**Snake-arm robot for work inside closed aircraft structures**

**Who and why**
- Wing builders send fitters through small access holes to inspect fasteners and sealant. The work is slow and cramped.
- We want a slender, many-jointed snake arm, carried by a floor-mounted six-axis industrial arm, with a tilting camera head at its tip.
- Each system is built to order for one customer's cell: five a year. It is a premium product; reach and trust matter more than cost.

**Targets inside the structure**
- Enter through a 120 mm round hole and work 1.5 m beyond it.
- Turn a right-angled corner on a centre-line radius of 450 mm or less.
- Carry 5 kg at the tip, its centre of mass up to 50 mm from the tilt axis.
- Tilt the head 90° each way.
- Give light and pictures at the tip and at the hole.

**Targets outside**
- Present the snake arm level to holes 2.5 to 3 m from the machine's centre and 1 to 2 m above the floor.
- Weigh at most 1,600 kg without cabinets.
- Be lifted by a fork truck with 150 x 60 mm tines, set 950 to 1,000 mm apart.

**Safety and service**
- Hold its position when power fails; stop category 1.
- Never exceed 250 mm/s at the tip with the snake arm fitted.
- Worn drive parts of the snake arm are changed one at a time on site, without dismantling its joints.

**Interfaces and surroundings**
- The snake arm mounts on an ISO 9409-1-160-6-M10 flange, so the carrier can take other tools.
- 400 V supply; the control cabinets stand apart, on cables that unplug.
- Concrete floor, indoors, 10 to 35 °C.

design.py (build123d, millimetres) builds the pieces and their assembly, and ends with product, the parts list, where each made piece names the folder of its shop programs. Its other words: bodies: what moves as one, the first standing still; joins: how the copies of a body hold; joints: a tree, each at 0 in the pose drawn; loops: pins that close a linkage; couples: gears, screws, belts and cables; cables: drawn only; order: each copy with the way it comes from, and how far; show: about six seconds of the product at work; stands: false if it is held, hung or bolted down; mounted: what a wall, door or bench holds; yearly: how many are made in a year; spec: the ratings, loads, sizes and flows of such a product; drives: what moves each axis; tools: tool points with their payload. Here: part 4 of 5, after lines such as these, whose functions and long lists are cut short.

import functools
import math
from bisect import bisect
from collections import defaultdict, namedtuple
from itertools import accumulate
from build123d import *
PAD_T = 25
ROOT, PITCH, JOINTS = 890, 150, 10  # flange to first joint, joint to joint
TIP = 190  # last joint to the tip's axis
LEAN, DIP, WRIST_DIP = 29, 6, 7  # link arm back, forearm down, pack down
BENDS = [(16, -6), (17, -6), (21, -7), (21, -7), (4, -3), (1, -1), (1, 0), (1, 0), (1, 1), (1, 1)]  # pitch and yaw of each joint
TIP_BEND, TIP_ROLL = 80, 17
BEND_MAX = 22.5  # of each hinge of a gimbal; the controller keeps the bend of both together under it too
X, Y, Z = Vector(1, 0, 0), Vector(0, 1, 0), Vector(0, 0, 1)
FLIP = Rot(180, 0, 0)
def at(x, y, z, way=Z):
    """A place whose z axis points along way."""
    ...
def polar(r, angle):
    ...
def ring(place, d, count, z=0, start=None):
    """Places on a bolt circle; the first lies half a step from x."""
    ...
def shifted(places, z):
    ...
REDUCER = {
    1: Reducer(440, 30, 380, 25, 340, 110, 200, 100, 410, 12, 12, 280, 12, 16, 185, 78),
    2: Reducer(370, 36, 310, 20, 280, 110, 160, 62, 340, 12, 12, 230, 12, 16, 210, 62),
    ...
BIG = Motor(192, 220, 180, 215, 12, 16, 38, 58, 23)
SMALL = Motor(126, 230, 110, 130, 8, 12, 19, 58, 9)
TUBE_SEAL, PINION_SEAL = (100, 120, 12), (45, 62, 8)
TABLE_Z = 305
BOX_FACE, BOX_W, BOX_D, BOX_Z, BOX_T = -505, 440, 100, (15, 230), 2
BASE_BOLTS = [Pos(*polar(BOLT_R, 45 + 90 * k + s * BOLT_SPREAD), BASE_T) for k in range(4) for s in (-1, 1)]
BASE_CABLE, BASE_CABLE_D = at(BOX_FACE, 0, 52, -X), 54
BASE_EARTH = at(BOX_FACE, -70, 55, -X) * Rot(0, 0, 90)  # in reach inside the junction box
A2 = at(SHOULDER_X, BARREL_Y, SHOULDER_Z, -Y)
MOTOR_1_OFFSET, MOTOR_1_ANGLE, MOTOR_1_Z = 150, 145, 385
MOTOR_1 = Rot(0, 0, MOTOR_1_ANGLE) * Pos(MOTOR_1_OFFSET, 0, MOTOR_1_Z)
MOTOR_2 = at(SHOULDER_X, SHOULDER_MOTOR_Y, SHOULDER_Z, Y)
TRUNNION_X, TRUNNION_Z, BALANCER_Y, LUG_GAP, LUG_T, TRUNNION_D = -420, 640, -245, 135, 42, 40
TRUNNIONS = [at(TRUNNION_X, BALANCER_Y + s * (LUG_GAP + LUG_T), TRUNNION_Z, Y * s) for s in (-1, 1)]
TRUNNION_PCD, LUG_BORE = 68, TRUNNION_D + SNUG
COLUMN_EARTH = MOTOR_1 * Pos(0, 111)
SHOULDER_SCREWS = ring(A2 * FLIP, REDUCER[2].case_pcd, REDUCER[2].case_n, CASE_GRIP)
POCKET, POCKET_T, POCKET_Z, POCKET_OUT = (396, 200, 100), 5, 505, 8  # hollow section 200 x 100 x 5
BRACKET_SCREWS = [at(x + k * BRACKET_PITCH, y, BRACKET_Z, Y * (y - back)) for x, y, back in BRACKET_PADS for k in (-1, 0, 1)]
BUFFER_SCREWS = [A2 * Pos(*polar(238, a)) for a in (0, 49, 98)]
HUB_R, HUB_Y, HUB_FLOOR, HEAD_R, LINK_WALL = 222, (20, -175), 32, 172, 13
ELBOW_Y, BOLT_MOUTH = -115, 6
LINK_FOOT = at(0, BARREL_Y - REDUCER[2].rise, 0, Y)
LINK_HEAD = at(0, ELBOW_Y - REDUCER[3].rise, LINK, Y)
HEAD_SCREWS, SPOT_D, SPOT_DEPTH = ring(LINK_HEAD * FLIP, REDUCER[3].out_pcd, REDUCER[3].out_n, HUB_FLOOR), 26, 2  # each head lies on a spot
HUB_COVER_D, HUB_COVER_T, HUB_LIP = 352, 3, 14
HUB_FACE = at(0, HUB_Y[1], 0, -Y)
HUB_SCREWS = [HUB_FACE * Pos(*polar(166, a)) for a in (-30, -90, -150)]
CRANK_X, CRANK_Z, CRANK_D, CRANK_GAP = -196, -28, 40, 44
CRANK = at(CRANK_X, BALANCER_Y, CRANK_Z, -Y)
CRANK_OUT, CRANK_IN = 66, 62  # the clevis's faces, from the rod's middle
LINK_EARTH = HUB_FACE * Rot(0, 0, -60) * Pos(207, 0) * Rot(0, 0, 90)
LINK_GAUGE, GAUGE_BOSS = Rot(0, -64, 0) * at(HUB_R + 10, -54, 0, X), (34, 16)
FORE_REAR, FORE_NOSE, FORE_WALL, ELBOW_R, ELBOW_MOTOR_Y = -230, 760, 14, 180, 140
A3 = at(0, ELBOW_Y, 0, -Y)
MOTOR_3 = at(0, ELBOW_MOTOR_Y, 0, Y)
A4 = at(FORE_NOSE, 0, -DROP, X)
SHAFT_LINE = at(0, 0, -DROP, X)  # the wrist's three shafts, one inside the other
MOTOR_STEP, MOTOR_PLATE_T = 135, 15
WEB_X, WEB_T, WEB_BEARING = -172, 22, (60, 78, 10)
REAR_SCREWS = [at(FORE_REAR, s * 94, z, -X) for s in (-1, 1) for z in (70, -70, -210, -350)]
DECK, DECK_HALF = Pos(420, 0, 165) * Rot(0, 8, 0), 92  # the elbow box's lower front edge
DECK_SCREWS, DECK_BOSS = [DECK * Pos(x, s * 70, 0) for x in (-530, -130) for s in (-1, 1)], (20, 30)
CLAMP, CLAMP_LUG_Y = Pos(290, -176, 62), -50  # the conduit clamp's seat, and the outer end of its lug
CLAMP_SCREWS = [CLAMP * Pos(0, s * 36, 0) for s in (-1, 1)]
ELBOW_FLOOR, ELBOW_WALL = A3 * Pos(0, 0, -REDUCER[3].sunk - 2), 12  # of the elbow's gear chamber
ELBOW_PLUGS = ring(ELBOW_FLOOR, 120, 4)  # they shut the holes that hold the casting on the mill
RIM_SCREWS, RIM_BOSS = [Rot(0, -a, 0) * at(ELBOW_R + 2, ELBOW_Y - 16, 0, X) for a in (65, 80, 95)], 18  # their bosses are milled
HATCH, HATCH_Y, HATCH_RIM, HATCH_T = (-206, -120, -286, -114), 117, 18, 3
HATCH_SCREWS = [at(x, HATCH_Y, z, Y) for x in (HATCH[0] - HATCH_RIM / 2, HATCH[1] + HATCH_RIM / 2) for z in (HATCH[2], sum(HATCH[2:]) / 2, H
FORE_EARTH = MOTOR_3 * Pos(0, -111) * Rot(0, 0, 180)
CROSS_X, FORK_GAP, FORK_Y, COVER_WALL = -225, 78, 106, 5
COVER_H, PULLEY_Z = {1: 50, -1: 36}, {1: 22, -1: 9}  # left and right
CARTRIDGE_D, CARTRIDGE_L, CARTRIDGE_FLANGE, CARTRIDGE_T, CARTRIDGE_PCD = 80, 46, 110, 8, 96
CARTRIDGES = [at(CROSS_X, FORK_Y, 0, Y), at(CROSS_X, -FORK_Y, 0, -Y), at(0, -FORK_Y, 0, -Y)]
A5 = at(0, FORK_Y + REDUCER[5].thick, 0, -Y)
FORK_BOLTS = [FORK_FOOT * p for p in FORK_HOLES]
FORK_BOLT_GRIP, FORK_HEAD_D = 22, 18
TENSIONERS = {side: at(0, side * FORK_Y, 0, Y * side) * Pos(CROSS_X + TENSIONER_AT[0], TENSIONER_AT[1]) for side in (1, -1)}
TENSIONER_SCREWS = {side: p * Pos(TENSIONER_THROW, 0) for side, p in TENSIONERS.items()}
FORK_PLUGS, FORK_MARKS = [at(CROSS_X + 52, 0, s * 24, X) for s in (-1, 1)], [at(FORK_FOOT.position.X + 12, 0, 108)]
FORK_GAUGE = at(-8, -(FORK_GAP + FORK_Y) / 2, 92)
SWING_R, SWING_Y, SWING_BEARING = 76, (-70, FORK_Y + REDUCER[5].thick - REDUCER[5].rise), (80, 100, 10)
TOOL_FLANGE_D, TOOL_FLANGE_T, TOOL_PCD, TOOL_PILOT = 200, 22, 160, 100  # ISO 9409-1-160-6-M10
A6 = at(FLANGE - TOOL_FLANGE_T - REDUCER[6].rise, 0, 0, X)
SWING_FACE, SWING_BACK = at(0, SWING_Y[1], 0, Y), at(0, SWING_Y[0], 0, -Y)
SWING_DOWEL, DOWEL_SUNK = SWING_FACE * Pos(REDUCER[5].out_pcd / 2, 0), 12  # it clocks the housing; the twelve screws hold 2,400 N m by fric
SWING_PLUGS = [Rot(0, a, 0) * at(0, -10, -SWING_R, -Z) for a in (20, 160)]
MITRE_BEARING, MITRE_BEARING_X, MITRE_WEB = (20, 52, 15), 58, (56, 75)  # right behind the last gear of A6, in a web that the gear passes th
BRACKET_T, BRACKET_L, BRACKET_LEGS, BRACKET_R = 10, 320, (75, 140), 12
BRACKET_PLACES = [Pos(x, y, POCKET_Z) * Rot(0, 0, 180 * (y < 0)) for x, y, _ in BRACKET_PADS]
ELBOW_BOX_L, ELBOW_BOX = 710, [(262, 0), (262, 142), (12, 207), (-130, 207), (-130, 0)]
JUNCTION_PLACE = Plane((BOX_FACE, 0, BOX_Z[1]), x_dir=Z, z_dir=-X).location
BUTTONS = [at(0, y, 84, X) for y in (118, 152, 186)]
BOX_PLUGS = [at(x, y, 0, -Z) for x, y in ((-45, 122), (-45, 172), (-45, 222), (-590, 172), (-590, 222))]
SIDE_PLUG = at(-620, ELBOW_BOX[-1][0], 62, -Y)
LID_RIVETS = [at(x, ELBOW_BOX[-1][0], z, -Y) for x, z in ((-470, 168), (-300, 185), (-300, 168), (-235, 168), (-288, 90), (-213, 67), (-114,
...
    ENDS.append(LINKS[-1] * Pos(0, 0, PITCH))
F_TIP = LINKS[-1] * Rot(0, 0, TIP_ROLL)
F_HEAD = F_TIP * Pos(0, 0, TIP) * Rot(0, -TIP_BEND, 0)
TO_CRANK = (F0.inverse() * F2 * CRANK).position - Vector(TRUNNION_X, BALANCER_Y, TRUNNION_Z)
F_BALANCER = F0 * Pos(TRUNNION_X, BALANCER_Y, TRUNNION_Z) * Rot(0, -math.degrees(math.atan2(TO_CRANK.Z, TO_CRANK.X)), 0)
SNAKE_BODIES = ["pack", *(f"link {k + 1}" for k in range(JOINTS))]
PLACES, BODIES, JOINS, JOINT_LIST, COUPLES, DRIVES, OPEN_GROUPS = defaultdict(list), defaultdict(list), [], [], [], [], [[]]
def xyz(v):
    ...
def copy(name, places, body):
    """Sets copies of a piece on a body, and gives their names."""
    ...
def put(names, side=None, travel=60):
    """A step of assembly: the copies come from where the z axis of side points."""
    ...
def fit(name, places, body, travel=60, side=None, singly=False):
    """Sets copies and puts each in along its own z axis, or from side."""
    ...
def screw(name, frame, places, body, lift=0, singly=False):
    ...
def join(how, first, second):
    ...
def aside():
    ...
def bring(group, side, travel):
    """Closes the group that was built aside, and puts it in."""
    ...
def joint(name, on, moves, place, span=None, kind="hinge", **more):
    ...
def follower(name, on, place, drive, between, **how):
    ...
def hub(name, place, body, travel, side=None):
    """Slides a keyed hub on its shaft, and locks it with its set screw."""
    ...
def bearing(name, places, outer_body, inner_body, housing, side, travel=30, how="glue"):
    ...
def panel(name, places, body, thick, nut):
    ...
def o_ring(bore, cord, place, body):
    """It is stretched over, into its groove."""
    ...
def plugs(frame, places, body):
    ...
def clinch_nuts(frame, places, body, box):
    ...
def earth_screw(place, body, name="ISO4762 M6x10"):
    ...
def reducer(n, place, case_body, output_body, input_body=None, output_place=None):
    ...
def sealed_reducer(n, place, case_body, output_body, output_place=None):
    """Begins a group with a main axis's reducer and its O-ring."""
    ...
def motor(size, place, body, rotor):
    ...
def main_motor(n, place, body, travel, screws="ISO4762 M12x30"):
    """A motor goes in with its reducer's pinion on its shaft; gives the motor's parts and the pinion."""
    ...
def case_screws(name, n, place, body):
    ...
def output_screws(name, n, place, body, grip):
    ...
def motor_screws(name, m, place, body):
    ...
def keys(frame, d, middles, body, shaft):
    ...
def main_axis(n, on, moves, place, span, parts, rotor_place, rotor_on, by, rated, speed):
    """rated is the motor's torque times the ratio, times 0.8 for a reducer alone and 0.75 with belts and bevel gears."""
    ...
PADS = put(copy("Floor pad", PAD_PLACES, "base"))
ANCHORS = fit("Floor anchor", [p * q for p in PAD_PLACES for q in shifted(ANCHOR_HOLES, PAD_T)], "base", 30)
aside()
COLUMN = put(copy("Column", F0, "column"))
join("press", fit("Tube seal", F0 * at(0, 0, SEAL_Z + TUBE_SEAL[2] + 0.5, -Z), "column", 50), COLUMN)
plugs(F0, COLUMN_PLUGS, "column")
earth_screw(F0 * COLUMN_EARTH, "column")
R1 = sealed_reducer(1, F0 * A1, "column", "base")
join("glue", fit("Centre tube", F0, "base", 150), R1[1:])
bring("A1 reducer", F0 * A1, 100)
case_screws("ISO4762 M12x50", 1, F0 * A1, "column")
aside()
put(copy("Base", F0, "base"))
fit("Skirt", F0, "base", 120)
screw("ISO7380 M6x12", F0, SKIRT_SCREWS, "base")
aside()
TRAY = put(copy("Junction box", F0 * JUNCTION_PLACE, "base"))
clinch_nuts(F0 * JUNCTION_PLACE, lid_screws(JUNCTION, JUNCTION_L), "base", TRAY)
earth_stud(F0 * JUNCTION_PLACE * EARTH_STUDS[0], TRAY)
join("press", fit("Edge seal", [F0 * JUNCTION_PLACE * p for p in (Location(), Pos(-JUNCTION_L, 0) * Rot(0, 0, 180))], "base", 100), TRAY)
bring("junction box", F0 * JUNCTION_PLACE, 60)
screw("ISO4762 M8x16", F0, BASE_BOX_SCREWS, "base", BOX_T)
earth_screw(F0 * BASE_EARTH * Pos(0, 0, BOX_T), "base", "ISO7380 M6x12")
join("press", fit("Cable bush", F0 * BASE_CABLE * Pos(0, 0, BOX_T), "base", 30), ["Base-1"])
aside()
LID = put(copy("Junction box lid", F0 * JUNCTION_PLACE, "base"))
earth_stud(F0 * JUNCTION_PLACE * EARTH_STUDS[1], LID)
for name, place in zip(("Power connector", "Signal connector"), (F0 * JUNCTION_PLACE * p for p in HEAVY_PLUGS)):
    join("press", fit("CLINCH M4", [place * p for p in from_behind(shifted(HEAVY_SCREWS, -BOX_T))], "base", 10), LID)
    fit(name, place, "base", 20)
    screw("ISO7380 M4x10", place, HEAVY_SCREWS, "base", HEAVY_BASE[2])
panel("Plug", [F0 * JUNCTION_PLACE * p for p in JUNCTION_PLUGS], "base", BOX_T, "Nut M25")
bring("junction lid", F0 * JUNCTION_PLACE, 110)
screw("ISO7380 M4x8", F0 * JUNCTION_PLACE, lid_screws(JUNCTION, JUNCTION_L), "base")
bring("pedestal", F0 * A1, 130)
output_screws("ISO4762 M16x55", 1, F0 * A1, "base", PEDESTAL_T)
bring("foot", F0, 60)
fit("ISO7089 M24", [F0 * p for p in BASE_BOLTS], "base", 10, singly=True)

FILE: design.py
screw("ISO4017 M24x70", F0, BASE_BOLTS, "base", 4, singly=True)
M1, PINION = main_motor(1, F0 * MOTOR_1 * FLIP, "column", 110)
main_axis(1, "base", "column", F0 * Pos(0, 0, TABLE_Z), [-185, 185], R1 + PINION, F0 * MOTOR_1, "column", M1, 3700, 97)

fit("Shoulder guard", F0 * A2, "column")
screw("ISO4762 M8x30", F0, BUFFER_SCREWS, "column", 15)
aside()
put(copy("Link arm", F2, "link arm"))
fit("Gauge cap", F2 * LINK_GAUGE, "link arm", 12)
OPEN_GROUPS[-1].append({"put": copy("Hub cover", F2 * HUB_FACE, "link arm"), "path": [xyz((F2 * Pos(*way)).position - F2.position) for way in ((0, -5, 0), (0, 0, -150), (130, 0, -90), (0, -500, 0))]})
screw("ISO7380 M6x12", F2, HUB_SCREWS, "link arm", HUB_COVER_T)
earth_screw(F2 * LINK_EARTH, "link arm")
SHOULDER_OUTPUT = F2 * LINK_FOOT * FLIP * Pos(0, 0, -REDUCER[2].rise)
R2 = sealed_reducer(2, F0 * A2, "column", "link arm", SHOULDER_OUTPUT)
bring("A2 reducer", F2 * LINK_FOOT, 120)
screw("ISO4762 M16x110", SHOULDER_OUTPUT, from_behind(shifted(output_holes(2), -SHOULDER_GRIP)), "link arm")  # from the reducer's back, with thread sealant
bring("link arm", F0 * A2, 130)
screw("ISO4762 M12x70", F0, SHOULDER_SCREWS, "column")
M2, PINION = main_motor(2, F0 * A2 * Pos(0, 0, MOTOR_FACE[2]), "column", 300)
main_axis(2, "column", "link arm", F2 * at(0, 0, 0, Y), [LEAN - 56, LEAN + 90], R2 + PINION, F0 * MOTOR_2, "column", M2, 4200, 86)
aside()
CYLINDER = put(copy("Balancer cylinder", F_BALANCER, "balancer") + copy("Balancer rod", F_BALANCER * Pos(TO_CRANK.length, 0, 0), "balancer rod"))
for housing, name, x, half in zip(CYLINDER, ("balancer", "balancer rod"), (0, TO_CRANK.length), (LUG_GAP, CRANK_GAP / 2)):
    join("press", fit("Needle bearing", [F_BALANCER * at(x, s * (half - 0.5 - NEEDLE_SUNK), 0, Y * s) for s in (-1, 1)], name, 30), [housing])
fit("Balancer rear cover", F_BALANCER, "balancer", 240, F_BALANCER * at(0, 0, 0, -X))
fit("Balancer front cover", F_BALANCER, "balancer", 680, F_BALANCER * at(0, 0, 0, X))
screw("ISO7380 M6x12", F_BALANCER, [at(x * HOOD_SCREW_X, s * HOOD_HALF, 0, Y * s) for s in (-1, 1) for x in (-1, 1)], "balancer")
bring("balancer", F_BALANCER * at(0, 0, 0, -X), 800)
fit("Trunnion", [F0 * p for p in TRUNNIONS], "column", TRUNNION_L + 4)
screw("ISO4762 M8x20", F0, [p for t in TRUNNIONS for p in ring(t, TRUNNION_PCD, 4)], "column", TRUNNION_HEAD)
join("press", fit("Crank pin", F2 * CRANK, "link arm", 170), ["Link arm-1"])
fit("Grease nipple", [F0 * p for p in shifted(TRUNNIONS, TRUNNION_HEAD)], "column", 12)
fit("Grease nipple", F2 * CRANK * Pos(0, 0, CRANK_OUT), "link arm", 40)
joint("balancer", "column", "balancer", F_BALANCER * at(0, 0, 0, Y), [-26, 8])
joint("balancer rod", "balancer", "balancer rod", F_BALANCER * at(BALANCER_L, 0, 0, X), [-35, 200], "slide")
for k, place in enumerate(F0 * p for p in BRACKET_PLACES):
    aside()
    bracket = put(copy("Pocket bracket", place, "column"))
    join("weld", fit("Pocket gusset", [place * Plane.YZ.offset(x).location * Pos(BRACKET_T, -BRACKET_T, 0) for x in (-BRACKET_L / 2 + 10, BRACKET_L / 2 - 10 - BRACKET_T)], "column", 80, place * FLIP), bracket)  # MAG
    join("weld", fit("Fork pocket", place * Pos(0, POCKET_OUT + POCKET[1] / 2, POCKET[2] / 2), "column"), bracket)
    bring(f"fork pocket {k + 1}", place * at(0, 0, 0, Y), 60)
screw("ISO4017 M16x30", F0, BRACKET_SCREWS, "column", BRACKET_T)

# forearm and the wrist's drive line
LINE, AHEAD, BEHIND = F3 * SHAFT_LINE, F3 * at(0, 0, 0, X), F3 * at(0, 0, 0, -X)
aside()
FORE_CASTING = put(copy("Forearm", F3, "forearm"))
join("press", fit("Pinion seal", F3 * ELBOW_FLOOR * Pos(0, 0, -PINION_SEAL[2] - 0.5), "forearm", 20), FORE_CASTING)
plugs(F3, ELBOW_PLUGS, "forearm")
earth_screw(F3 * FORE_EARTH, "forearm")
screw("ISO4762 M8x12", F3, RIM_SCREWS, "forearm")
ELBOW_OUTPUT = F2 * LINK_HEAD * FLIP * Pos(0, 0, -REDUCER[3].rise)
R3 = sealed_reducer(3, F3 * A3, "forearm", "link arm", ELBOW_OUTPUT)
plugs(ELBOW_OUTPUT, OUTPUT_PLUGS, "link arm")
bring("A3 reducer", F3 * A3, 330)
case_screws("ISO4762 M12x50", 3, F3 * A3, "forearm")
bring("forearm", F3 * MOTOR_3, 60)
output_screws("ISO4762 M16x55", 3, ELBOW_OUTPUT, "link arm", HUB_FLOOR - SPOT_DEPTH)
M3, PINION = main_motor(3, F3 * A3 * Pos(0, 0, MOTOR_FACE[3]), "forearm", 310, "ISO4762 M12x35")
ELBOW = 90 + LEAN + DIP
main_axis(3, "link arm", "forearm", F3 * at(0, ELBOW_Y, 0, Y), [-119 - ELBOW, 155 - ELBOW], R3 + PINION, F3 * MOTOR_3, "forearm", M3, 4000, 90)
R4 = put(reducer(4, F3 * A4, "forearm", "wrist fork", "A4 shaft"), AHEAD, 80)
case_screws("ISO4762 M8x30", 4, F3 * A4, "forearm")
aside()
OUTER = put(copy("Outer shaft", LINE, "A4 shaft"))
inner, _ = bearing("Shaft bearing", LINE * Pos(0, 0, WEB_X), "forearm", "A4 shaft", ["Forearm-1"], BEHIND, 60)
keys(LINE, OUTER_SHAFT.d, OUTER_SHAFT.keys, "A4 shaft", OUTER)
P4 = hub("Outer shaft pulley", LINE * Pos(0, 0, BELT_4_X + PULLEY_W) * Rot(180, 0, 0), "A4 shaft", 50, BEHIND)
join("glue", inner, OUTER)
MIDDLE = fit("Middle shaft", LINE, "A5 shaft", 1100, BEHIND)
keys(LINE, MIDDLE_SHAFT.d, MIDDLE_SHAFT.keys[:1], "A5 shaft", MIDDLE)
P5 = hub("Middle shaft pulley", LINE * Pos(0, 0, BELT_5_X), "A5 shaft", 40, BEHIND)
bring("hollow shafts", BEHIND, 1100)
join("glue", bearing("Nose bearing", F3 * A4 * Pos(0, 0, NOSE_BEARING_Z), "wrist fork", "A5 shaft", R4[1:2], AHEAD, 70)[0], MIDDLE)
APEX, BEVEL_BACK = LINE * Pos(0, 0, BEVEL_X) * FLIP, FORK_Y + CROSS_COLLAR - SHIM_T
fit("Large shim", APEX * Pos(0, 0, RING_BEVEL_BACK), "A5 shaft", 50, AHEAD)
keys(LINE, MIDDLE_SHAFT.d, MIDDLE_SHAFT.keys[1:], "A5 shaft", MIDDLE)
B5 = hub("Ring bevel gear", APEX, "A5 shaft", 60, AHEAD)
aside()
INNER = put(copy("Inner shaft", LINE, "A6 rotor"))
for name, place in zip(("Bearing sleeve", "Front sleeve"), (LINE * Pos(0, 0, x) for x in INNER_BEARING_X)):
    aside()
    sleeve = put(copy(name, place, "A5 shaft"))
    join("press", o_ring(INNER_BEARING[1], SLEEVE_CORD, place * Pos(0, 0, sum(SLEEVE_GLAND) / 2), "A5 shaft"), MIDDLE)
    join("glue", bearing("Inner bearing", place, "A5 shaft", "A6 rotor", sleeve, AHEAD, 10)[0], INNER)
    bring(name.lower(), AHEAD, 600)
join("glue", sleeve, MIDDLE)  # the front one takes the gear's thrust
fit("Small shim", APEX * Pos(0, 0, BEVEL_BACK), "A6 rotor", 40, AHEAD)
keys(LINE, INNER_SHAFT.d, INNER_SHAFT.keys, "A6 rotor", INNER)
B6 = hub("Small bevel gear", APEX, "A6 rotor", 50, AHEAD)
hub("Shaft coupling", LINE, "A6 rotor", 50, BEHIND)
bring("inner shaft", AHEAD, 1110)
join("glue", bearing("Plate bearing", F3 * PLATE_FACE * Pos(0, 0, -PLATE_BEARING[2]), "forearm", "A5 shaft", [], BEHIND)[0], MIDDLE)  # its outer ring slides in the plate
fit("Motor plate", F3, "forearm", 30, BEHIND)
screw("ISO4762 M8x30", F3, REAR_SCREWS, "forearm", MOTOR_PLATE_T)
WRIST_DRIVE, MOTOR_PULLEY = {}, {}
for n, place in zip((6, 5, 4), (F3 * p for p in WRIST_MOTORS)):
    aside()
    WRIST_DRIVE[n] = put(motor("Wrist", place, "forearm", f"A{n} rotor"))
    if n == 6:
        bring("A6 motor", BEHIND, 80)
        motor_screws("ISO4762 M8x25", SMALL, place, "forearm")
        continue
    fit("Motor slide", place, "forearm", 70)
    motor_screws("ISO4762 M8x20", SMALL, place, "forearm")
    face = FORE_REAR - MOTOR_PLATE_T - SLIDE_T
    MOTOR_PULLEY[n] = hub("Motor pulley", place * (Pos(0, 0, BELT_4_X - face) if n == 4 else Pos(0, 0, BELT_5_X + PULLEY_W - face) * FLIP), f"A{n} rotor", 60, AHEAD)
    bring(f"A{n} motor", BEHIND, 80)
    fit("ISO7089 M8", [place * FLIP * p for p in SLIDE_SCREWS], "forearm", 10)
    screw("ISO4762 M8x25", place * FLIP, SLIDE_SCREWS, "forearm", 1.6)
# These two belts hang on the shafts' pulleys before the motor plate goes on, and a hand in the hatch lays each on its motor's pulley
# To change them, the plate is unscrewed and drawn off its floating bearing with the motors on it.
BELTS = {n: copy(f"A{n} motor belt", LINE * Pos(0, 0, x) * Rot(0, 0, -90), "forearm") for n, x in ((4, BELT_4_X), (5, BELT_5_X))}
OPEN_GROUPS[-1] += [{"put": b, "in_place": "wound"} for b in BELTS.values()]
fit("Belt hatch", F3, "forearm", 30, F3 * HATCH_SCREWS[0])
screw("ISO7380 M6x12", F3, HATCH_SCREWS, "forearm", HATCH_T)

# wrist
fit("Wrist fork", F4, "wrist fork", 90, AHEAD)
plugs(F4, FORK_PLUGS, "wrist fork")
fit("Gauge cap", F4 * FORK_GAUGE, "wrist fork", 12)
screw("ISO4762 M10x40", F4, [p * Pos(0, 0, -FORK_BOLT_GRIP) * FLIP for p in FORK_BOLTS], "wrist fork")
aside()
SWING = put(copy("Swing housing", F5, "swing housing"))
plugs(F5, SWING_PLUGS, "swing housing")
aside()
R6 = put(reducer(6, F5 * A6, "swing housing", "pack", "A6 input"))
MITRE = F5 * at(0, 0, 0, X)
join("glue", bearing("Mitre bearing", MITRE * Pos(0, 0, MITRE_BEARING_X), "swing housing", "A6 input", [], MITRE * FLIP, 50)[0], R6[2:])  # its outer ring slides in the web
fit("Small shim", MITRE * Pos(0, 0, BEVEL_BACK), "A6 input", 40, MITRE * FLIP)
keys(MITRE, MITRE_BEARING[0], [SHAFT_TIP + INPUT_KEY], "A6 input", R6[2:])
B6_INPUT = hub("Small bevel gear", MITRE, "A6 input", 50, MITRE * FLIP)
bring("A6 reducer", F5 * A6, 170)
case_screws("ISO4762 M8x30", 6, F5 * A6, "swing housing")
aside()
FLANGE_PLATE = put(copy("Tool flange", F6 * Pos(0, 0, -TOOL_FLANGE_T), "pack"))
join("press", fit("ISO2338 10x24", F6 * TOOL_DOWEL * Pos(0, 0, 1 - DOWEL_SUNK), "pack", 30), FLANGE_PLATE)
bring("tool flange", F6, 20)
output_screws("ISO4762 M8x20", 6, F5 * A6, "pack", TOOL_GRIP)
bearing("Swing bearing", F5 * SWING_BACK * Pos(0, 0, -SWING_BEARING[2]), "swing housing", "wrist fork", SWING, F5 * SWING_BACK)  # floats on the third cartridge
bring("swing housing", F5 * A6, 220)
aside()
R5 = put(reducer(5, F4 * A5, "wrist fork", "swing housing", "A5 input", F5 * A5))
join("press", fit("ISO2338 8x24", F5 * SWING_DOWEL * FLIP * Pos(0, 0, -DOWEL_SUNK), "swing housing", 20), R5[1:2])
bring("A5 reducer", F4 * A5 * FLIP, 70)
screw("ISO4762 M8x25", F4 * A5 * FLIP, ring(Location(), REDUCER[5].case_pcd, REDUCER[5].case_n), "wrist fork")
screw("ISO4762 M10x70", F5 * A5 * FLIP, ring(Location(), REDUCER[5].out_pcd, REDUCER[5].out_n), "swing housing")
CROSS = {"A5 input": hub("Left wrist pulley", F4 * at(0, FORK_Y + PULLEY_Z[1], 0, Y), "A5 input", 40)}
for name, place in zip(("A5 cross shaft", "A6 cross shaft", "A6 idler"), (F4 * p for p in CARTRIDGES)):
    side, hand, gear = (1, "Left", BEVEL_BIG) if name == "A5 cross shaft" else (-1, "Right", BEVEL_SMALL)
    shaft_place = place * Rot(0, 0, 180 / gear.teeth - WRIST_DIP * (name == "A6 idler"))  # a tooth stands in its mate's gap
    aside()
    cartridge = put(copy("Bearing cartridge", place, "wrist fork"))
    rings = bearing("Cross bearing", place * Pos(0, 0, -CARTRIDGE_L), "wrist fork", name, cartridge, place * FLIP, how="press")[0]
    shaft = fit(f"{hand} cross shaft", shaft_place, name, 100, place * FLIP)
    rings += bearing("Cross bearing", place * Pos(0, 0, CARTRIDGE_T - CROSS_BEARING[2]), "wrist fork", name, cartridge, place, 60, "press")[0]
    fit("Small shim", place * Pos(0, 0, BEVEL_BACK - FORK_Y), name, 40, place * FLIP)
    keys(shaft_place, CROSS_BEARING[0], CROSS_KEYS[side], name, shaft)
    CROSS[name] = hub(f"{hand} wrist pulley", shaft_place * Pos(0, 0, PULLEY_Z[side]), name, 40)
    CROSS[name] += hub("Large bevel gear" if side > 0 else "Small bevel gear", shaft_place * Pos(0, 0, -FORK_Y), name, 40, place * FLIP)
    join("press", rings, shaft)
    bring(name, place, 110)
    screw("ISO4762 M6x18", place, ring(Location(), CARTRIDGE_PCD, 4, start=0), "wrist fork", CARTRIDGE_T)
ROLLERS = {}
for side, name in ((1, "Left wrist cover"), (-1, "Right wrist cover")):
    face = F4 * at(0, side * FORK_Y, 0, Y * side)
    BELTS[side] = copy("Wrist belt", face * Pos(CROSS_X, 0, PULLEY_Z[side]), "wrist fork")
    OPEN_GROUPS[-1].append({"put": BELTS[side], "in_place": "wound"})  # slack, over the pulleys' flanges
    lift = PULLEY_Z[side] - PULLEY_Z[-1]
    if lift:
        fit("Tensioner spacer", F4 * TENSIONER_SCREWS[side], "wrist fork", 50)
    place = F4 * TENSIONERS[side] * Pos(0, 0, lift)
    ROLLERS[side] = put(copy("Tensioner roller", place, f"{name.split()[0].lower()} roller") + copy("Tensioner stud", place, "wrist fork"), place, 50)[:1]
    screw("ISO4762 M6x45" if lift else "ISO4762 M6x30", F4, [TENSIONER_SCREWS[side]], "wrist fork", lift + STUD_GRIP)
    fit(name, face, "wrist fork")
    screw("ISO4762 M5x55" if side > 0 else "ISO4762 M5x40", face, cover_holes(side), "wrist fork")
main_axis(4, "forearm", "wrist fork", F3 * A4, [-350, 350], R4, None, None, WRIST_DRIVE[4], 950, 128)
main_axis(5, "wrist fork", "swing housing", F4 * at(0, 0, 0, Y), [-125 - WRIST_DIP, 125 - WRIST_DIP], R5, None, None, WRIST_DRIVE[5], 950, 128)
main_axis(6, "swing housing", "pack", F6, [-350, 350], R6, None, None, WRIST_DRIVE[6], 610, 198)
follower("A4 shaft", "forearm", LINE * Pos(0, 0, WEB_X), "A4", [R4[2], R4[1]], ratio=REDUCER[4].ratio, unit=True)
follower("A4 rotor", "forearm", F3 * WRIST_MOTORS[2], "A4 shaft", MOTOR_PULLEY[4] + P4, belt=BELTS[4][0])
follower("A5 input", "wrist fork", F4 * A5, "A5", [R5[2], R5[1]], ratio=REDUCER[5].ratio, unit=True)
follower("A5 cross shaft", "wrist fork", F4 * CARTRIDGES[0], "A5 input", CROSS["A5 cross shaft"][:1] + CROSS["A5 input"], belt=BELTS[1][0])
follower("A5 shaft", "wrist fork", F3 * A4 * Pos(0, 0, NOSE_BEARING_Z), "A5 cross shaft", B5 + CROSS["A5 cross shaft"][1:], ratio=1)
follower("A5 rotor", "forearm", F3 * WRIST_MOTORS[1], "A5 shaft", MOTOR_PULLEY[5] + P5, belt=BELTS[5][0])
follower("A6 input", "swing housing", F5 * A6, "A6", [R6[2], R6[1]], ratio=REDUCER[6].ratio, unit=True)
follower("A6 idler", "swing housing", F4 * CARTRIDGES[2], "A6 input", CROSS["A6 idler"][1:] + B6_INPUT, ratio=-1)
follower("A6 cross shaft", "wrist fork", F4 * CARTRIDGES[1], "A6 idler", CROSS["A6 cross shaft"][:1] + CROSS["A6 idler"][:1], belt=BELTS[-1][0])
follower("A6 rotor", "wrist fork", F3 * WRIST_MOTORS[0], "A6 cross shaft", B6 + CROSS["A6 cross shaft"][1:], ratio=1)
for side, name, shaft in ((1, "left roller", "A5 input"), (-1, "right roller", "A6 idler")):
    follower(name, "wrist fork", F4 * TENSIONERS[side], shaft, ROLLERS[side] + CROSS[shaft][:1], belt=BELTS[side][0], crossed=True)

# conduit clamp and elbow box
fit("Conduit clamp", F3 * CLAMP, "forearm", 20)
fit("Clamp sleeve", [F3 * p for p in shifted(CLAMP_SCREWS, CLAMP_SIZE[2])], "forearm", 20)
fit("Conduit clamp", F3 * CLAMP * Pos(0, 0, 2 * CLAMP_SIZE[2] + CLAMP_GAP) * FLIP, "forearm", 20, F3)
screw("ISO4762 M8x120", F3, CLAMP_SCREWS, "forearm", 2 * CLAMP_SIZE[2] + CLAMP_GAP)
F_BOX = F3 * DECK
aside()
clinch_nuts(F_BOX, lid_screws(ELBOW_BOX, ELBOW_BOX_L), "forearm", put(copy("Elbow box", F_BOX, "forearm")))
fit("Power supply", F_BOX * SUPPLY_AT, "forearm")
fit("Terminal strip", F_BOX * STRIP_AT, "forearm")
screw("ISO7380 M4x8", F_BOX, SUPPLY_SCREWS + STRIP_SCREWS, "forearm")
panel("Push button", [F_BOX * p for p in BUTTONS[::2]], "forearm", BOX_T, "Nut M22")
panel("Selector switch", [F_BOX * BUTTONS[1]], "forearm", BOX_T, "Nut M22")
panel("Plug", [F_BOX * p for p in BOX_PLUGS], "forearm", BOX_T, "Nut M25")
bring("elbow box", F_BOX, 60)
screw("ISO4762 M8x16", F3, DECK_SCREWS, "forearm", BOX_T)
aside()
put(copy("Elbow box lid", F_BOX, "forearm"))
fit("RIVET 4x2", [F_BOX * p for p in LID_RIVETS], "forearm", 10)
panel("Cable gland", [F_BOX * SIDE_PLUG], "forearm", BOX_T, "Nut M25")
bring("elbow box lid", F_BOX, 220)
screw("ISO7380 M4x8", F_BOX, lid_screws(ELBOW_BOX, ELBOW_BOX_L), "forearm")


# actuator pack: rope n ends in link n % 10 + 1, and its carriage stands where the bends of the joints before leave it
def rope_spans(n):
    """Where the rope leaves one guide disc and enters the next, with their bodies, for each joint that it crosses."""
    return [((SNAKE_BODIES[k], ENDS[k] * ROPE_PLACES[n] * Pos(0, 0, -DISC_Z[0])), (SNAKE_BODIES[k + 1], LINKS[k] * ROPE_PLACES[n] * Pos(0, 0, DISC_Z[0]))) for k in range(n % JOINTS + 1)]


def rope_end(n):
    """The seat of the rope's front stop: on the far face of its link, where the next joint's gap lays it open, or inside the wrist's collar.
    A worn rope is cut at the pack and drawn out here; the new one goes in from here, through its liners, and gets its rear stop behind its carriage."""
    k = n % JOINTS
    return LINKS[k] * ROPE_PLACES[n] * Pos(0, 0, PITCH - DISC_Z[0] if k < JOINTS - 1 else WRIST_HUB)


def carriage_z(n):
    return CARRIAGE_MID + sum((b.position - a.position).length - 2 * DISC_Z[0] for (_, a), (_, b) in rope_spans(n))


# The stroke of 205 lets the bends of all joints add up to 155 degrees in one plane; the controller keeps them within that.
# No screw is ever run home. Each motor's absolute encoder counts its turns without power; its zero is stored once, and again with a new rope,
# while the arm lies in its straight fixture and the rope is pulled to 150 N. In work, the motors' currents tell the ropes' tensions: 150 N are 82 mA, and 67 counts
# behind the board's shunt and amplifier. The mean of a short pull and a short release leaves the gearing's friction out; so the pretension is trimmed as ropes stretch.
CARRIAGE_SPAN = (THRUST_PLATE.z + THRUST_PLATE.t + 1, FRONT_PLATE.z - CARRIAGE_L - 1)
CARRIAGE_MID = sum(CARRIAGE_SPAN) / 2
REARWARD = F6 * FLIP
ACTUATORS = [F6 * p for p in spokes(SCREW_R, 0)]
CARRIAGES = [p * Pos(0, 0, carriage_z(n)) for n, p in enumerate(ACTUATORS)]
aside()
ADAPTER_RING = put(copy("Pack adapter", F6, "pack"))
join("press", fit("ISO2338 8x24", F6 * ADAPTER_DOWEL * Pos(0, 0, -DOWEL_SUNK), "pack", 20), ADAPTER_RING)
bring("adapter", F6, 20)
screw("ISO4762 M10x30", F6, ring(Location(), TOOL_PCD, 6), "pack", ADAPTER_T)
aside()
put(copy("Back plate", F6, "pack"))
fit("Standoff", [F6 * p for p in STANDOFFS], "pack", 10)
fit("Servo board", [F6 * b for b in BOARD_PLACES], "pack", 10)
screw("ISO4762 M3x6", F6, STANDOFFS, "pack", STANDOFF + BOARD_T)
fit("Fuse block", F6 * FUSE_BLOCK, "pack", 10)
fit("Tip driver", F6 * TIP_DRIVER, "pack", 10)
fit("Video hub", F6 * VIDEO_HUB, "pack", 10)
fit("Bus block", [F6 * p for p in BUS_BLOCKS], "pack", 10)
screw("ISO4762 M3x20", F6, MODULE_SCREWS, "pack", MODULE[2])
TIE_PLACES = ring(F6, 2 * TIE_R, TIES)
fit("ROD M8x255", shifted(TIE_PLACES, BACK_PLATE.z + 255.5), "pack", 16)
fit("Rear spacer", shifted(TIE_PLACES, SPACER_SPANS["Rear"][0]), "pack", 260)
aside()
put(copy("Drive plate", F6, "pack"))
GEARMOTORS = [copy("Gearmotor", p, "pack") + copy("Gearmotor shaft", p, f"screw {n + 1}") for n, p in enumerate(shifted(ACTUATORS, DRIVE_PLATE.z))]
put(sum(GEARMOTORS, []), REARWARD, 30)
screw("ISO4762 M3x8", F6, from_behind(motor_ears(DRIVE_PLATE.z)), "pack", GEARMOTOR_EAR)
COUPLINGS = put([copy("Screw coupling", p, f"screw {n + 1}")[0] for n, p in enumerate(ACTUATORS)], F6, 15)
join("press", COUPLINGS, [g[1] for g in GEARMOTORS])  # both hubs of a coupling clamp, by screws that a key reaches from the side
bring("motor deck", F6, 200)

fit("Short spacer", shifted(TIE_PLACES, SPACER_SPANS["Short"][0]), "pack", 80)
aside()
THRUST = put(copy("Thrust plate", F6, "pack"))
THRUST_INNER = [copy("Thrust bearing inner ring", p, f"screw {n + 1}")[0] for n, p in enumerate(shifted(ACTUATORS, THRUST_PLATE.z))]
THRUST_OUTER = copy("Thrust bearing outer ring", shifted(ACTUATORS, THRUST_PLATE.z), "pack")
put(THRUST_INNER + THRUST_OUTER, REARWARD, 15)
join("glue", THRUST_OUTER, THRUST)
join("glue", fit("Guide rod", [F6 * p for p in spokes(ROD_R, 0)], "pack", 15), THRUST)
for n, place in enumerate(CARRIAGES):
    aside()
    carriage, rod = put(copy("Carriage", place, f"rope {n + 1}")), place * Pos(ROD_R - SCREW_R, 0)
    join("press", fit("Guide bush", [rod * Pos(0, 0, CARRIAGE_L - GUIDE_BUSH[2]), rod * Pos(0, 0, GUIDE_BUSH[2]) * FLIP], f"rope {n + 1}", 12), carriage)
    fit("Rope ferrule", place * Pos(PULL_R - SCREW_R, 0, FERRULE_L) * FLIP, f"rope {n + 1}", 12)  # it comes with its rope, once the arm is on
    bring(f"carriage {n + 1}", F6, 280)
SPINDLES = [copy("Ball screw", p, f"screw {n + 1}")[0] for n, p in enumerate(ACTUATORS)]
BALL_NUTS = [copy("Ball nut", p, f"rope {n + 1}")[0] for n, p in enumerate(shifted(CARRIAGES, CARRIAGE_T))]
put(SPINDLES + BALL_NUTS, F6, 310)
put([copy("ISO4035 M6x0.75", p * FLIP, f"screw {n + 1}")[0] for n, p in enumerate(shifted(ACTUATORS, THRUST_PLATE.z))], REARWARD, 22)
join("press", THRUST_INNER + COUPLINGS, SPINDLES * 2)
bring("screw deck", F6, 80)
fit("Long spacer", shifted(TIE_PLACES, SPACER_SPANS["Long"][0]), "pack", 30)
aside()
FRONT = put(copy("Front plate", F6, "pack"))
join("press", fit("End bush", shifted(ACTUATORS, FRONT_PLATE.z), "pack", 12, REARWARD), FRONT)
bring("front plate", F6, 20)
screw("ISO10642 M8x25", F6, ties(STEM_Z), "pack")
fit("Post", [F6 * p for p in posts(STEM_Z)], "pack", 10)
fit("Pulley plate", F6, "pack", 30)
for n, place in enumerate(F6 * s * at(PULL_R - SHEAVE_R, 0, SHEAVE_Z, Y) for s in SPOKES):
    aside()
    sheave = put(copy("Sheave", place, "pack"))
    join("press", fit("Sheave bush", place * Pos(0, 0, -SHEAVE_W / 2), "pack", 8), sheave)
    fit("ISO2338 6x12", place * Pos(0, 0, -SHEAVE_PIN[1] / 2), "pack", 12)
    bring(f"sheave {n + 1}", F6, 80)
fit("Pin keeper", F6, "pack", 50)
fit("ISO7089 M6", [F6 * p for p in posts(KEEPER.z + KEEPER.t)], "pack", 10)
screw("ISO4762 M6x55", F6, posts(KEEPER.z + KEEPER.t), "pack", 1.6)
aside()
ARM_STEM = put(copy("Arm stem", F6, "pack"))
join("press", fit("ISO2338 4x12", [F6 * p for p in shifted(STEM_DOWELS, -SMALL_DOWEL[1] / 2)], "pack", 12), ARM_STEM)
keys(F6, STEM_D, [STEM_KEY_Z], "pack", ARM_STEM)
fit("Fairlead", F6, "pack", 60)
bring("stem", F6, 90)

# snake. Each link is bonded by itself, in a fixture whose rods go through the rope holes of both discs; the links are only pinned to each other.
# A rope's 2,900 N (2.2 N m on a lead of 4, at 85%) give its link 96 N m in the worst direction. Carriage and sheave take 8% of that, and with a friction
# of 0.12 the fairlead and 155 degrees of bends leave 59. A link's own three ropes bear the difference of the moments at its two joints, which is largest
# in sideways S-bends: with 5 kg, these losses and 50 N left in the slackest rope, a dog-leg asks 1,950 N and a full turn round a corner 2,700, where the
# straight arm asks 720. The controller works out all thirty tensions along a path, and refuses one that would pass 2,900 N; only zigzags of full bends do.
# The ropes of all later links cross a joint too and add their moments, up to the 260 N m that its bushes allow. Their 8 mm a second turn one joint
# by 12 degrees a second, and joints that bend together share that.
LINK_MOMENT, GIMBAL_MOMENT, BEND_SPEED = 59, 260, 12
NEAR_SIDE = Rot(0, 0, 90) * FLIP


def disc(name, place, body):
    """A guide disc, with its two bushes pressed in from between the ears."""
    piece = put(copy(name, place, body))
    for ear in (place * p for p in EARS):
        liner = copy("Pivot bush", ear, body)
        OPEN_GROUPS[-1].append({"put": liner, "path": [xyz(Plane(ear).z_dir * 12), xyz(Plane(place).z_dir * -30)]})
        join("press", liner, piece)
    return piece


def link_front(k, place, rear_disc):
    """The tube of link k, the disc that begins the next joint, and a liner for each rope that gets so far."""
    tube = fit("Link tube", place, SNAKE_BODIES[k], 30)
    aside()
    front_disc = disc("Guide disc", ENDS[k] * NEAR_SIDE, SNAKE_BODIES[k])
    bring(f"front disc {k}", place, 30)
    join("glue", rear_disc + front_disc, tube)
    liners = fit("Rope liner", [place * p for n, p in enumerate(ROPE_PLACES) if n % JOINTS + 1 >= k], SNAKE_BODIES[k], PITCH)
    join("stake", liners, front_disc)


def pins(k, pair):
    body = f"vertebra {k + 1}"
    join("press", fit("Pivot pin", [BALLS[k] * p for p in shifted(PIVOTS[pair], PIN_END - VERTEBRA_FLATS / 2)], body, 40), [f"Vertebra-{k + 1}"])
    fit(f"ISO4026 M3x{LOCK_L}", [BALLS[k] * p * Pos(0, 0, LOCK_L - depth) for p, depth in zip(LOCKS[pair], LOCK_DEPTHS[pair])], body, 45)


aside()
link_front(0, ENDS[0] * Pos(0, 0, -PITCH), put(copy("Root disc", F6, "pack")))
STUDS = [F6 * p for p in from_behind(ring(Location(), STEM_PCD, 6, FRONT_PLATE.z))]
fit("ROD M8x235", shifted(STUDS, 10), "pack", 24)  # set with thread locker
bring("root link", F6, 225)
fit("ISO4032 M8", STUDS, "pack", 14)  # a long socket reaches them through the pack's open middle
fit("Pack barrel", F6, "pack", 580)
screw("ISO7380 M4x10", F6, BARREL_SCREWS, "pack")
aside()
NOSE_COVER = put(copy("Pack nose", F6, "pack"))
for k, place in enumerate(F6 * p for p in EYES):
    aside()
    join("glue", put(copy("Lamp reflector" if k % 2 else "Camera hood", place, "pack")), NOSE_COVER)
    panel("Nose lamp" if k % 2 else "Nose camera", [place * Pos(0, 0, 2)], "pack", 2, "Nut M22")
    bring(f"eye {k + 1}", F6, 110)
bring("nose", F6, 310)
screw("TAPPING 2.9x9.5", F6, NOSE_SCREWS, "pack")
for k, (end, ball, link) in enumerate(zip(ENDS, BALLS, LINKS)):
    before, middle, behind = SNAKE_BODIES[k], f"vertebra {k + 1}", SNAKE_BODIES[k + 1]
    pitch_angle, yaw_angle = BENDS[k]
    aside()
    rear_disc = disc("Guide disc" if k < JOINTS - 1 else "Wrist disc", link, behind)
    if k < JOINTS - 1:
        link_front(k + 1, link, rear_disc)
    fit("Vertebra", ball, middle, 40, ball * FLIP)
    pins(k, slice(0, 2))
    bring(behind, ball, 40)
    pins(k, slice(2, 4))
    ropes = sorted(range(k, ROPES, JOINTS), key=lambda n: -abs(ROPE_PLACES[n].position.X))
    joint(f"pitch {k + 1}", before, middle, end * at(0, 0, 0, Y), [-BEND_MAX - pitch_angle, BEND_MAX - pitch_angle])
    joint(f"yaw {k + 1}", middle, behind, ball * at(0, 0, 0, X), [-BEND_MAX - yaw_angle, BEND_MAX - yaw_angle])
    for n in ropes:
        x, y, _ = ROPE_PLACES[n].position * math.radians(1)
        axis, ratio = (f"pitch {k + 1}", -x) if n == ropes[0] else (f"yaw {k + 1}", y)
        joint(f"rope {n + 1}", "pack", f"rope {n + 1}", CARRIAGES[n], [round(z - carriage_z(n)) for z in CARRIAGE_SPAN], "slide")
        COUPLES.append({"follows": f"rope {n + 1}", "drive": axis, "ratio": round(ratio, 3), "cable": True})
        follower(f"screw {n + 1}", "pack", ACTUATORS[n] * Pos(0, 0, THRUST_PLATE.z), f"rope {n + 1}", [SPINDLES[n], BALL_NUTS[n]], ratio=-360 / SCREW_LEAD, unit=True)
    rated = min(LINK_MOMENT * (JOINTS - k), GIMBAL_MOMENT)
    for name, n in zip(("pitch", "yaw"), ropes):
        DRIVES.append({"joint": f"{name} {k + 1}", "by": GEARMOTORS[n], "rated": rated, "peak": round(1.25 * rated), "speed": BEND_SPEED, "brake": True, **({"with": f"{name} {k}"} if k else {})})
for n in range(ROPES):  # the ropes go in when all links are pinned; a stop slips into its joint's gap from the side
    k = n % JOINTS + 1
    fit("Rope ferrule", rope_end(n), SNAKE_BODIES[k], 40, rope_end(n) * at(0, 0, 0, -Y if k < JOINTS else Z))

# tip wrist
WRIST_BODY, SIDES = SNAKE_BODIES[-1], [F_TIP * Rot(0, 0, a) for a in (0, 180)]
PLATE_AT = Plane((0, COLLAR_HALF, 0), x_dir=-X, z_dir=Y).location
aside()
COLLAR = put(copy("Wrist collar", F_TIP, WRIST_BODY))
join("press", fit("ISO2338 4x12", [F_TIP * p for p in shifted(on_flats(SIDE_DOWELS), SIDE_T - SMALL_DOWEL[1])], WRIST_BODY, 30), COLLAR)
join("glue", fit("Loom connector", F_TIP * Pos(0, 0, COLLAR_ROOF) * FLIP, WRIST_BODY, 80), COLLAR)
bring("collar", F_TIP, 40)
screw("ISO10642 M3x10", F_TIP, COLLAR_SCREWS, WRIST_BODY)  # with these out, the wrist comes off and lays the plug and the last three ropes open
aside()
MOUNT = put(copy("Tool mount", F_HEAD, "head"))
HEAD_AXLE = fit("Head axle", F_HEAD * at(0, 0, 0, Y), "head", 60)
join("glue", HEAD_AXLE + fit("ISO2338 3x30", F_HEAD * MOUNT_PIN * Pos(0, 0, -MOUNT_HALF - 15), "head", 40), MOUNT)
join("glue", fit("ISO2338 4x12", [F_HEAD * p for p in shifted(MOUNT_DOWELS, -6)], "head", 10) + fit("Head cap", F_HEAD, "head", 10, F_HEAD * FLIP), MOUNT)
bring("tool mount", F_TIP, 60)
for k, side in enumerate(SIDES):
    aside()
    plate = put(copy("Side plate", side * PLATE_AT, WRIST_BODY))
    join("press", bearing("Tip bearing", side * PLATE_AT * Pos(0, TIP, 0), WRIST_BODY, "head", plate, side * PLATE_AT, 10)[0], HEAD_AXLE)
    join("press", fit("Lead sleeve", side * PLATE_AT * Pos(-LEAD_WAY[0], LEAD_WAY[1]), WRIST_BODY, 10), plate)
    if k == 0:
        TIP_DRIVE = put(copy("Tip motor", side * TIP_MOTOR, WRIST_BODY) + copy("Tip motor shaft", side * TIP_MOTOR, "tip rotor"), side * TIP_MOTOR * FLIP, 20)
        screw("ISO10642 M3x10", side * TIP_MOTOR, [Pos(x, y, SIDE_T) for x, y in TIP_MOTOR_SCREWS], WRIST_BODY)
    bring(f"side plate {k + 1}", side * PLATE_AT, 60)
    screw("ISO7380 M4x14", side * PLATE_AT, [Pos(x, y, SIDE_T) for x, y in SIDE_SCREWS], WRIST_BODY)
TIP_PULLEYS = hub("Tip motor pulley", F_TIP * TIP_MOTOR * Pos(0, 0, SIDE_T + 0.6), "tip rotor", 12) + hub("Axle pulley", F_HEAD * at(0, COLLAR_HALF + SIDE_T + 0.6, 0, Y), "head", 12)
TIP_BELT = copy("Tip belt", F_TIP * TIP_MOTOR * Pos(0, 0, SIDE_T + 0.6) * Rot(0, 0, -90), WRIST_BODY)
OPEN_GROUPS[-1].append({"put": TIP_BELT, "in_place": "wound"})  # its centres are fixed, in one plate, and it slides on with both pulleys
for k, side in enumerate(SIDES):
    cheek_cover = fit("Wrist cheek", side, WRIST_BODY, 25, side * PLATE_AT)
    screw("ISO7380 M3x16", side, [at(x, 41, z, Y) for x, z in CHEEK_SCREWS], WRIST_BODY)
    join("glue", fit("Wrist camera", side * WRIST_EYE, WRIST_BODY, 20), cheek_cover)
aside()
HEAD = put(copy("Tool head", F_HEAD, "head"))
join("press", fit("INSERT M4x6", [F_HEAD * p for p in from_behind(MOUNT_SCREWS)], "head", 10), HEAD)
join("glue", fit("Loom connector", F_HEAD * Pos(0, 0, HEAD_PLUG_Z) * FLIP, "head", 12), HEAD)
join("glue", [fit(name, F_HEAD * lens.place, "head", 25)[0] for name, lens in LENSES.items()], HEAD)
bring("tool", F_HEAD, 100)
screw("ISO4762 M4x25", F_HEAD, from_behind(shifted(MOUNT_SCREWS, -2 * MOUNT_FACE)), "head")
joint("tip", WRIST_BODY, "head", F_TIP * TIP_AXLE, [TIP_BEND - 100, TIP_BEND + 100])
follower("tip rotor", WRIST_BODY, F_TIP * TIP_MOTOR, "tip", TIP_PULLEYS, belt=TIP_BELT[0])
DRIVES.append({"joint": "tip", "by": TIP_DRIVE, "rated": 3.3, "peak": 4, "speed": 60, "brake": True})  # the belt sets the peak

# The three plugs of the lower shell are wired to their blocks before the upper one goes on, so the unit is tried on the bench, and comes off unopened.
aside()
put(copy("Lower pack shell", F6, "pack"))
panel("Pack plug", [F6 * p for p in PACK_PLUGS], "pack", PLUG_WALL, "Nut M25")
bring("lower shell", F6 * at(0, 0, 0, -X), 200)
fit("Upper pack shell", F6, "pack", 200, F6 * at(0, 0, 0, X))
screw("ISO7380 M4x10", F6, sum(SHELL_SCREWS.values(), []), "pack")
bring("snake unit", F6, 60)
screw("ISO4762 M8x60", F6, ADAPTER_SCREWS, "pack", singly=True)


# ---------------------------------------------------------------- cables
# Rails; the two controllers stand in cabinets of their own, with the breakers and the emergency stops, and all their cables end at the junction box.
#   400 V, 3 x 32 A, carrier's cabinet: one inverter for each of the motors A1 to A6, with its 24 V 1.5 A brake output and its resolver input.
#     Power connector (40 A a contact): a cable of 4 x 4 mm2 each for A1, A2 and A3 (14 A, 35 at the peak), and one of 12 x 1.5 mm2 for A4 to A6.
#     Signal connector: one cable of screened pairs for the six brakes and resolvers. The five lie in one and a half loose turns in the base, which take up
#     the turn of A1, and rise through the centre tube; A1 and A2 go on by their own cables, A3 to A6 through the two conduits in the link arm.
#     The earth goes from the power connector to the studs of the junction box and its lid, to the base, and in each motor's cable to its case. No bearing is
#     trusted with it: a bonding core of 6 mm2 runs with the wrist's cable across A1, A2 and A3, and ends on a screw of the column, the link arm and the forearm.
#   48 V 35 A, snake's cabinet: junction plug 1, floor cable, box plug 4, fused terminal strip (76 A), converter.
#   24 V 65 A, converter: terminal strip, loops 1 and 3 (6 mm2, fused 35 A), the pack's plugs, two bus blocks. Each feeds five servo boards by a pair each
#     (1 mm2, fused 7.5 A, on a 10 A plug). A board drives three gear motors (1.6 A, limited to 2) with their brakes and absolute encoders, and measures
#     their currents: 6.3 A at the most, 32 a block, 63 in all. Loop 2 feeds the fuse block (2 A a way), and that the nose's lamps, the video hub with
#     all cameras, the tip driver, and through the loom in the snake's bore the tip's lamps; the tip motor, its brake and its encoder hang on the driver.
#   CAN, video and stop chain: junction plug 2, floor cable, box plug 5, terminal strip, loop 2. CAN runs in one line from the fuse block through the ten
#     boards to the tip driver, which ends it with 120 ohms. The selector and the two buttons lie in the stop chain, which the side lead takes into
#     the carrier's harness; when it opens, both cabinets ramp their drives down, then cut their rails, and all brakes close (stop category 1).
#     The encoders keep their count.
#   Heat: the open brakes are held at half voltage, and the pack loses some 45 W through its covers and the flange, at 15 K over the air.
# The ranges are the bare carrier's. The hanging loops and floor cables have slack for a quarter turn each way of A1, A4 and A6,
# and while they are plugged in, the controller's safe limits keep these axes within it. The speeds are the bare carrier's too: with the snake on, the
# same limits hold its tip to 250 mm/s and 1 m/s2, which adds 16 N m at the root joint, and 40 if the brakes fall in at that speed when the power fails.
CABLES = []


def run(body, frame, *points):
    return [(body, (frame * Pos(*p)).position, None) for p in points]


def port(body, place, sign=1):
    """A point that the cable passes along the place's z axis, or against it."""
    return [(body, place.position, Plane(place).z_dir * sign)]


def cable(d, way, finish="black rubber"):
    spots = [p for _, p, _ in way]
    steps = [(b - a).normalized() for a, b in zip(spots, spots[1:])]
    heads = [given or (a + b).normalized() for (_, _, given), a, b in zip(way, steps[:1] + steps, steps + steps[-1:])]
    CABLES.append({"d": d, "finish": finish, "through": [[body, xyz(p), xyz(h)] for (body, p, _), h in zip(way, heads)]})

def motor_cable(way, body, m, place):
    """Power, brake and resolver share one sheath as far as the motor."""
    cable(14, way)
    for d, plug in zip((10, 7), motor_plugs(m)):
        cable(d, way[-1:] + port(body, place * plug, -1))


# carrier
BORE_TOP = []
for k, (d, plug, along, angle) in enumerate(((14, 0, -36, 144), (14, 0, -12, 72), (14, 0, 12, 0), (18, 0, 36, 288), (16, 1, 0, 216))):
    y, z = polar(14.5, 72 * k + 234)
    high, top = 14 + 19 * k, polar(26, angle)
    under = [(x, y, BASE_CABLE.position.Z + z) for x in (BOX_FACE - 14, BOX_FACE + 20, -440)] + [(-330, y, BASE_CABLE.position.Z + z), (-240, y - 10, (BASE_CABLE.position.Z + high) / 2), (-170, -45, high)]
    spiral = [(*polar(148 - 7 * step, 225 + 45 * step), high) for step in range(13)]
    BORE_TOP.append(run("column", F0, (*top, MOTOR_1_Z + 30)))
    cable(d, port("base", F0 * JUNCTION_PLACE * HEAVY_PLUGS[plug] * Pos(0, along, -16), -1) + run("base", F0, *under, *spiral, (*polar(40, angle), 135), (*top, 185), (*top, 280), (*top, MOTOR_1_Z)) + BORE_TOP[-1])
for stud, high in zip(EARTH_STUDS, (25, 72)):
    plug = HEAVY_PLUGS[0] * Pos(0, -50, -16)
    cable(5, port("base", F0 * JUNCTION_PLACE * plug, -1) + run("base", F0 * JUNCTION_PLACE, (-160, -110, 55), (-120, -150, high)) + port("base", F0 * JUNCTION_PLACE * stud * Pos(0, 0, BOX_T) * TAG_END, -1), "green rubber")
cable(5, port("base", F0 * JUNCTION_PLACE * plug, -1) + run("base", F0 * JUNCTION_PLACE, (-150, -62, 52), (-122, -70, 26)) + port("base", F0 * BASE_EARTH * Pos(0, 0, BOX_T) * TAG_END, -1), "green rubber")
for branch in BORE_TOP[:3]:  # the brakes' and resolvers' pairs part for their motors
    cable(5, BORE_TOP[4] + run("column", F0, (-4, -4, MOTOR_1_Z + 48)) + branch)
motor_cable(BORE_TOP[0] + run("column", F0, (-6, 61, 480), (-32, 198, 540), (-150, 258, 575), (-234, 217, 581)), "column", BIG, F0 * MOTOR_1 * FLIP)
motor_cable(BORE_TOP[1] + run("column", F0, (25, 70, 460), (120, 125, 470), (250, 130, 520), (320, 140, 600), (440, 200, 635), (498, 255, 700)), "column", BIG, F0 * A2 * Pos(0, 0, MOTOR_FACE[2]))
PROTECTOR = run("column", F0, (356, -281, 470), (324, -309, 470))
CONDUITS = [
    run("column", F0, (50, -25, 480), (200, -15, 480), (380, -25, 470), (415, -120, 470), (392, -235, 470)) + PROTECTOR + run("column", F0, (280, -338, 475), (190, -357, 515), (188, -357, 590))
    + run("link arm", F2, (-50, -357, -30), (70, -345, -30), (125, -290, 5), (110, -262, 120), (45, -262, 400), (28, -280, 800), (28, -275, 1060), (28, -282, 1180), (20, -345, 1255)),
    run("column", F0, (20, -80, 470), (150, -85, 455), (280, -120, 450), (320, -220, 460), (375, -275, 520), (395, -280, 620))
    + run("link arm", F2, (15, -270, -30), (-10, -255, 120), (-35, -262, 400), (-28, -280, 800), (-28, -275, 1060), (-35, -282, 1180), (-45, -345, 1265)),
]
CLAMP_WAY = F3 * CLAMP * at(0, 0, CLAMP_SIZE[2] + CLAMP_GAP / 2, X)
ELBOW_WAY = run("forearm", F3, (365, 50, 135))
cable(50, BORE_TOP[2] + CONDUITS[0] + run("forearm", F3, (90, -370, 75), (170, -320, 110), (215, -225, 112)) + port("forearm", CLAMP_WAY * Pos(0, 0, -28)) + port("forearm", CLAMP_WAY * Pos(0, 0, 28))
      + run("forearm", F3, (405, -145, 122), (440, -55, 132), (410, 20, 135)) + ELBOW_WAY)
cable(44, BORE_TOP[3] + CONDUITS[1] + run("forearm", F3, (-15, -368, 85), (70, -350, 128), (150, -290, 135), (208, -232, 118)))
cable(5, BORE_TOP[3] + run("column", F0, (-8, -62, 438), (-60, -85, 425), (-125, -48, 392)) + port("column", F0 * COLUMN_EARTH * TAG_END, -1), "green rubber")
cable(5, CONDUITS[1][6:7] + run("link arm", F2, (5, -250, -100), (10, -205, -185), (45, -182, -208)) + port("link arm", F2 * LINK_EARTH * TAG_END, -1), "green rubber")
cable(5, ELBOW_WAY + run("forearm", F3, (320, 112, 128), (200, 146, 118), (80, 146, 111)) + port("forearm", F3 * FORE_EARTH * TAG_END, -1), "green rubber")
cable(84, PROTECTOR)
motor_cable(ELBOW_WAY + run("forearm", F3, (325, 105, 122), (250, 170, 110), (190, 290, 40), (165, 336, 0)), "forearm", BIG, F3 * A3 * Pos(0, 0, MOTOR_FACE[3]))
for k, place in enumerate(WRIST_MOTORS):
    high = 145 + 15 * k
    motor_cable(ELBOW_WAY + run("forearm", F3, (325, 104, high - 10), (200, 104, high), (-150, 104, high + 15), (-330, 115 + 8 * k, 110), (-430, 125 + 8 * k, place.position.Z + 70)), "forearm", SMALL, F3 * place)

# elbow box
BOX_ENDS = [port("forearm", F_BOX * p * Pos(0, 0, 56)) for p in BOX_PLUGS]
TERMINALS = [F_BOX * STRIP_AT * Pos(0, 12 * k - 54, STRIP[2]) for k in range(10)]
INSIDE = [p * Pos(0, 0, -16) for p in BOX_PLUGS] + [SIDE_PLUG * Pos(0, 0, -16)] + [p * Pos(0, 0, -40) for p in BUTTONS] + [SUPPLY_AT * at(SUPPLY[0] / 2, 0, 30, -X)]
for k, (place, terminal) in enumerate(zip(INSIDE, TERMINALS)):
    middle = (place.position + (F_BOX.inverse() * terminal).position) / 2
    gland = port("forearm", F_BOX * SIDE_PLUG * Pos(0, 0, 24), -1) * (k == len(BOX_PLUGS))
    cable(4 if 4 < k < 9 else 9, gland + port("forearm", F_BOX * place, -1) + run("forearm", F_BOX, (middle.X, middle.Y, 85)) + port("forearm", terminal, -1))
cable(9, port("forearm", F_BOX * SUPPLY_AT * at(SUPPLY[0] / 2, -30, 30, X)) + run("forearm", F_BOX, (-215, 40, 70), (-175, 130, 100)) + port("forearm", TERMINALS[4], -1))
cable(9, port("forearm", F_BOX * SIDE_PLUG * Pos(0, 0, 24)) + run("forearm", F3, (-186, -178, 260), (-170, -178, 190), (-130, -236, 178), (-60, -345, 134), (-15, -368, 85)))
FLOOR = 11 - PAD_T
FLOOR_RUNS = [
    run("forearm", F3, (-170, 172, 60), (-130, 172, -90), (36, 172, -270)) + run("column", F0, (-80, 340, 1000), (-205, 372, 620), (-165, 448, 450), (50, 470, 385))
    + run("base", F0, (135, 462, 270), (190, 485, 110), (350, 535, 34), (510, 552, 16), (575, 575, FLOOR + 8), (565, 630, FLOOR), (400, 690, FLOOR), (230, 824, FLOOR), (20, 865, FLOOR), (-300, 760, FLOOR), (-700, 560, FLOOR), (-830, 300, FLOOR), (-790, 130, 40)),
    run("forearm", F3, (-170, 222, 60), (-130, 222, -90), (36, 222, -270)) + run("column", F0, (-55, 375, 1000), (-202, 408, 620), (-165, 484, 462), (80, 494, 400))
    + run("base", F0, (172, 458, 270), (240, 465, 110), (400, 425, 40), (570, 395, FLOOR + 15), (652, 480, FLOOR), (633, 622, FLOOR), (506, 775, FLOOR), (334, 806, FLOOR + 22), (200, 700, FLOOR), (-100, 640, FLOOR), (-620, 560, FLOOR), (-790, 320, FLOOR), (-760, 190, 40)),
]
for end, way, plug in zip(BOX_ENDS[3:], FLOOR_RUNS, JUNCTION_PLUGS):
    cable(22, end + way + port("base", F0 * JUNCTION_PLACE * plug * Pos(0, 0, 56), -1))
LOOPS = [[(375, 150, -20), (345, 155, -300), (410, 150, -570), (560, 130, -690), (740, 105, -705), (960, 55, -610), (1180, -20, -400)],
         [(372, 175, -20), (320, 170, -400), (450, 160, -640), (690, 150, -710), (900, 120, -700), (1120, 60, -580), (1245, 10, -380)],
         [(385, 222, -20), (410, 215, -300), (440, 205, -520), (600, 175, -680), (860, 135, -730), (1100, 90, -620), (1235, 55, -400)]]
for end, loop, plug in zip(BOX_ENDS, LOOPS, PACK_PLUGS):
    cable(17, end + run("forearm", F3, *loop) + port("pack", F6 * plug * Pos(0, 0, 56), -1))


# pack
def about(r, angle, z):
    return (*polar(r, angle), z)


def round_about(r, first, last, z):
    """Points on an arc between two angles, without its ends."""
    steps = math.ceil(abs(last - first) / 20)
    return run("pack", F6, *(about(r, first + (last - first) * k / steps, z) for k in range(1, steps)))


def ways(module):
    """The eight terminals on a module."""
    return [F6 * module * Pos(x, y, MODULE[2]) for x in (-5, 5) for y in (-12, -4, 4, 12)]


def socket_of(k, spot, sign=1):
    return port("pack", F6 * BOARD_PLACES[k % BOARDS] * Pos(*spot, BOARD_T), sign)


BUS_R, BUS_Z = 97, 97
FUSES, HUB_PORTS, DRIVER_PORTS = ways(FUSE_BLOCK), ways(VIDEO_HUB), ways(TIP_DRIVER)
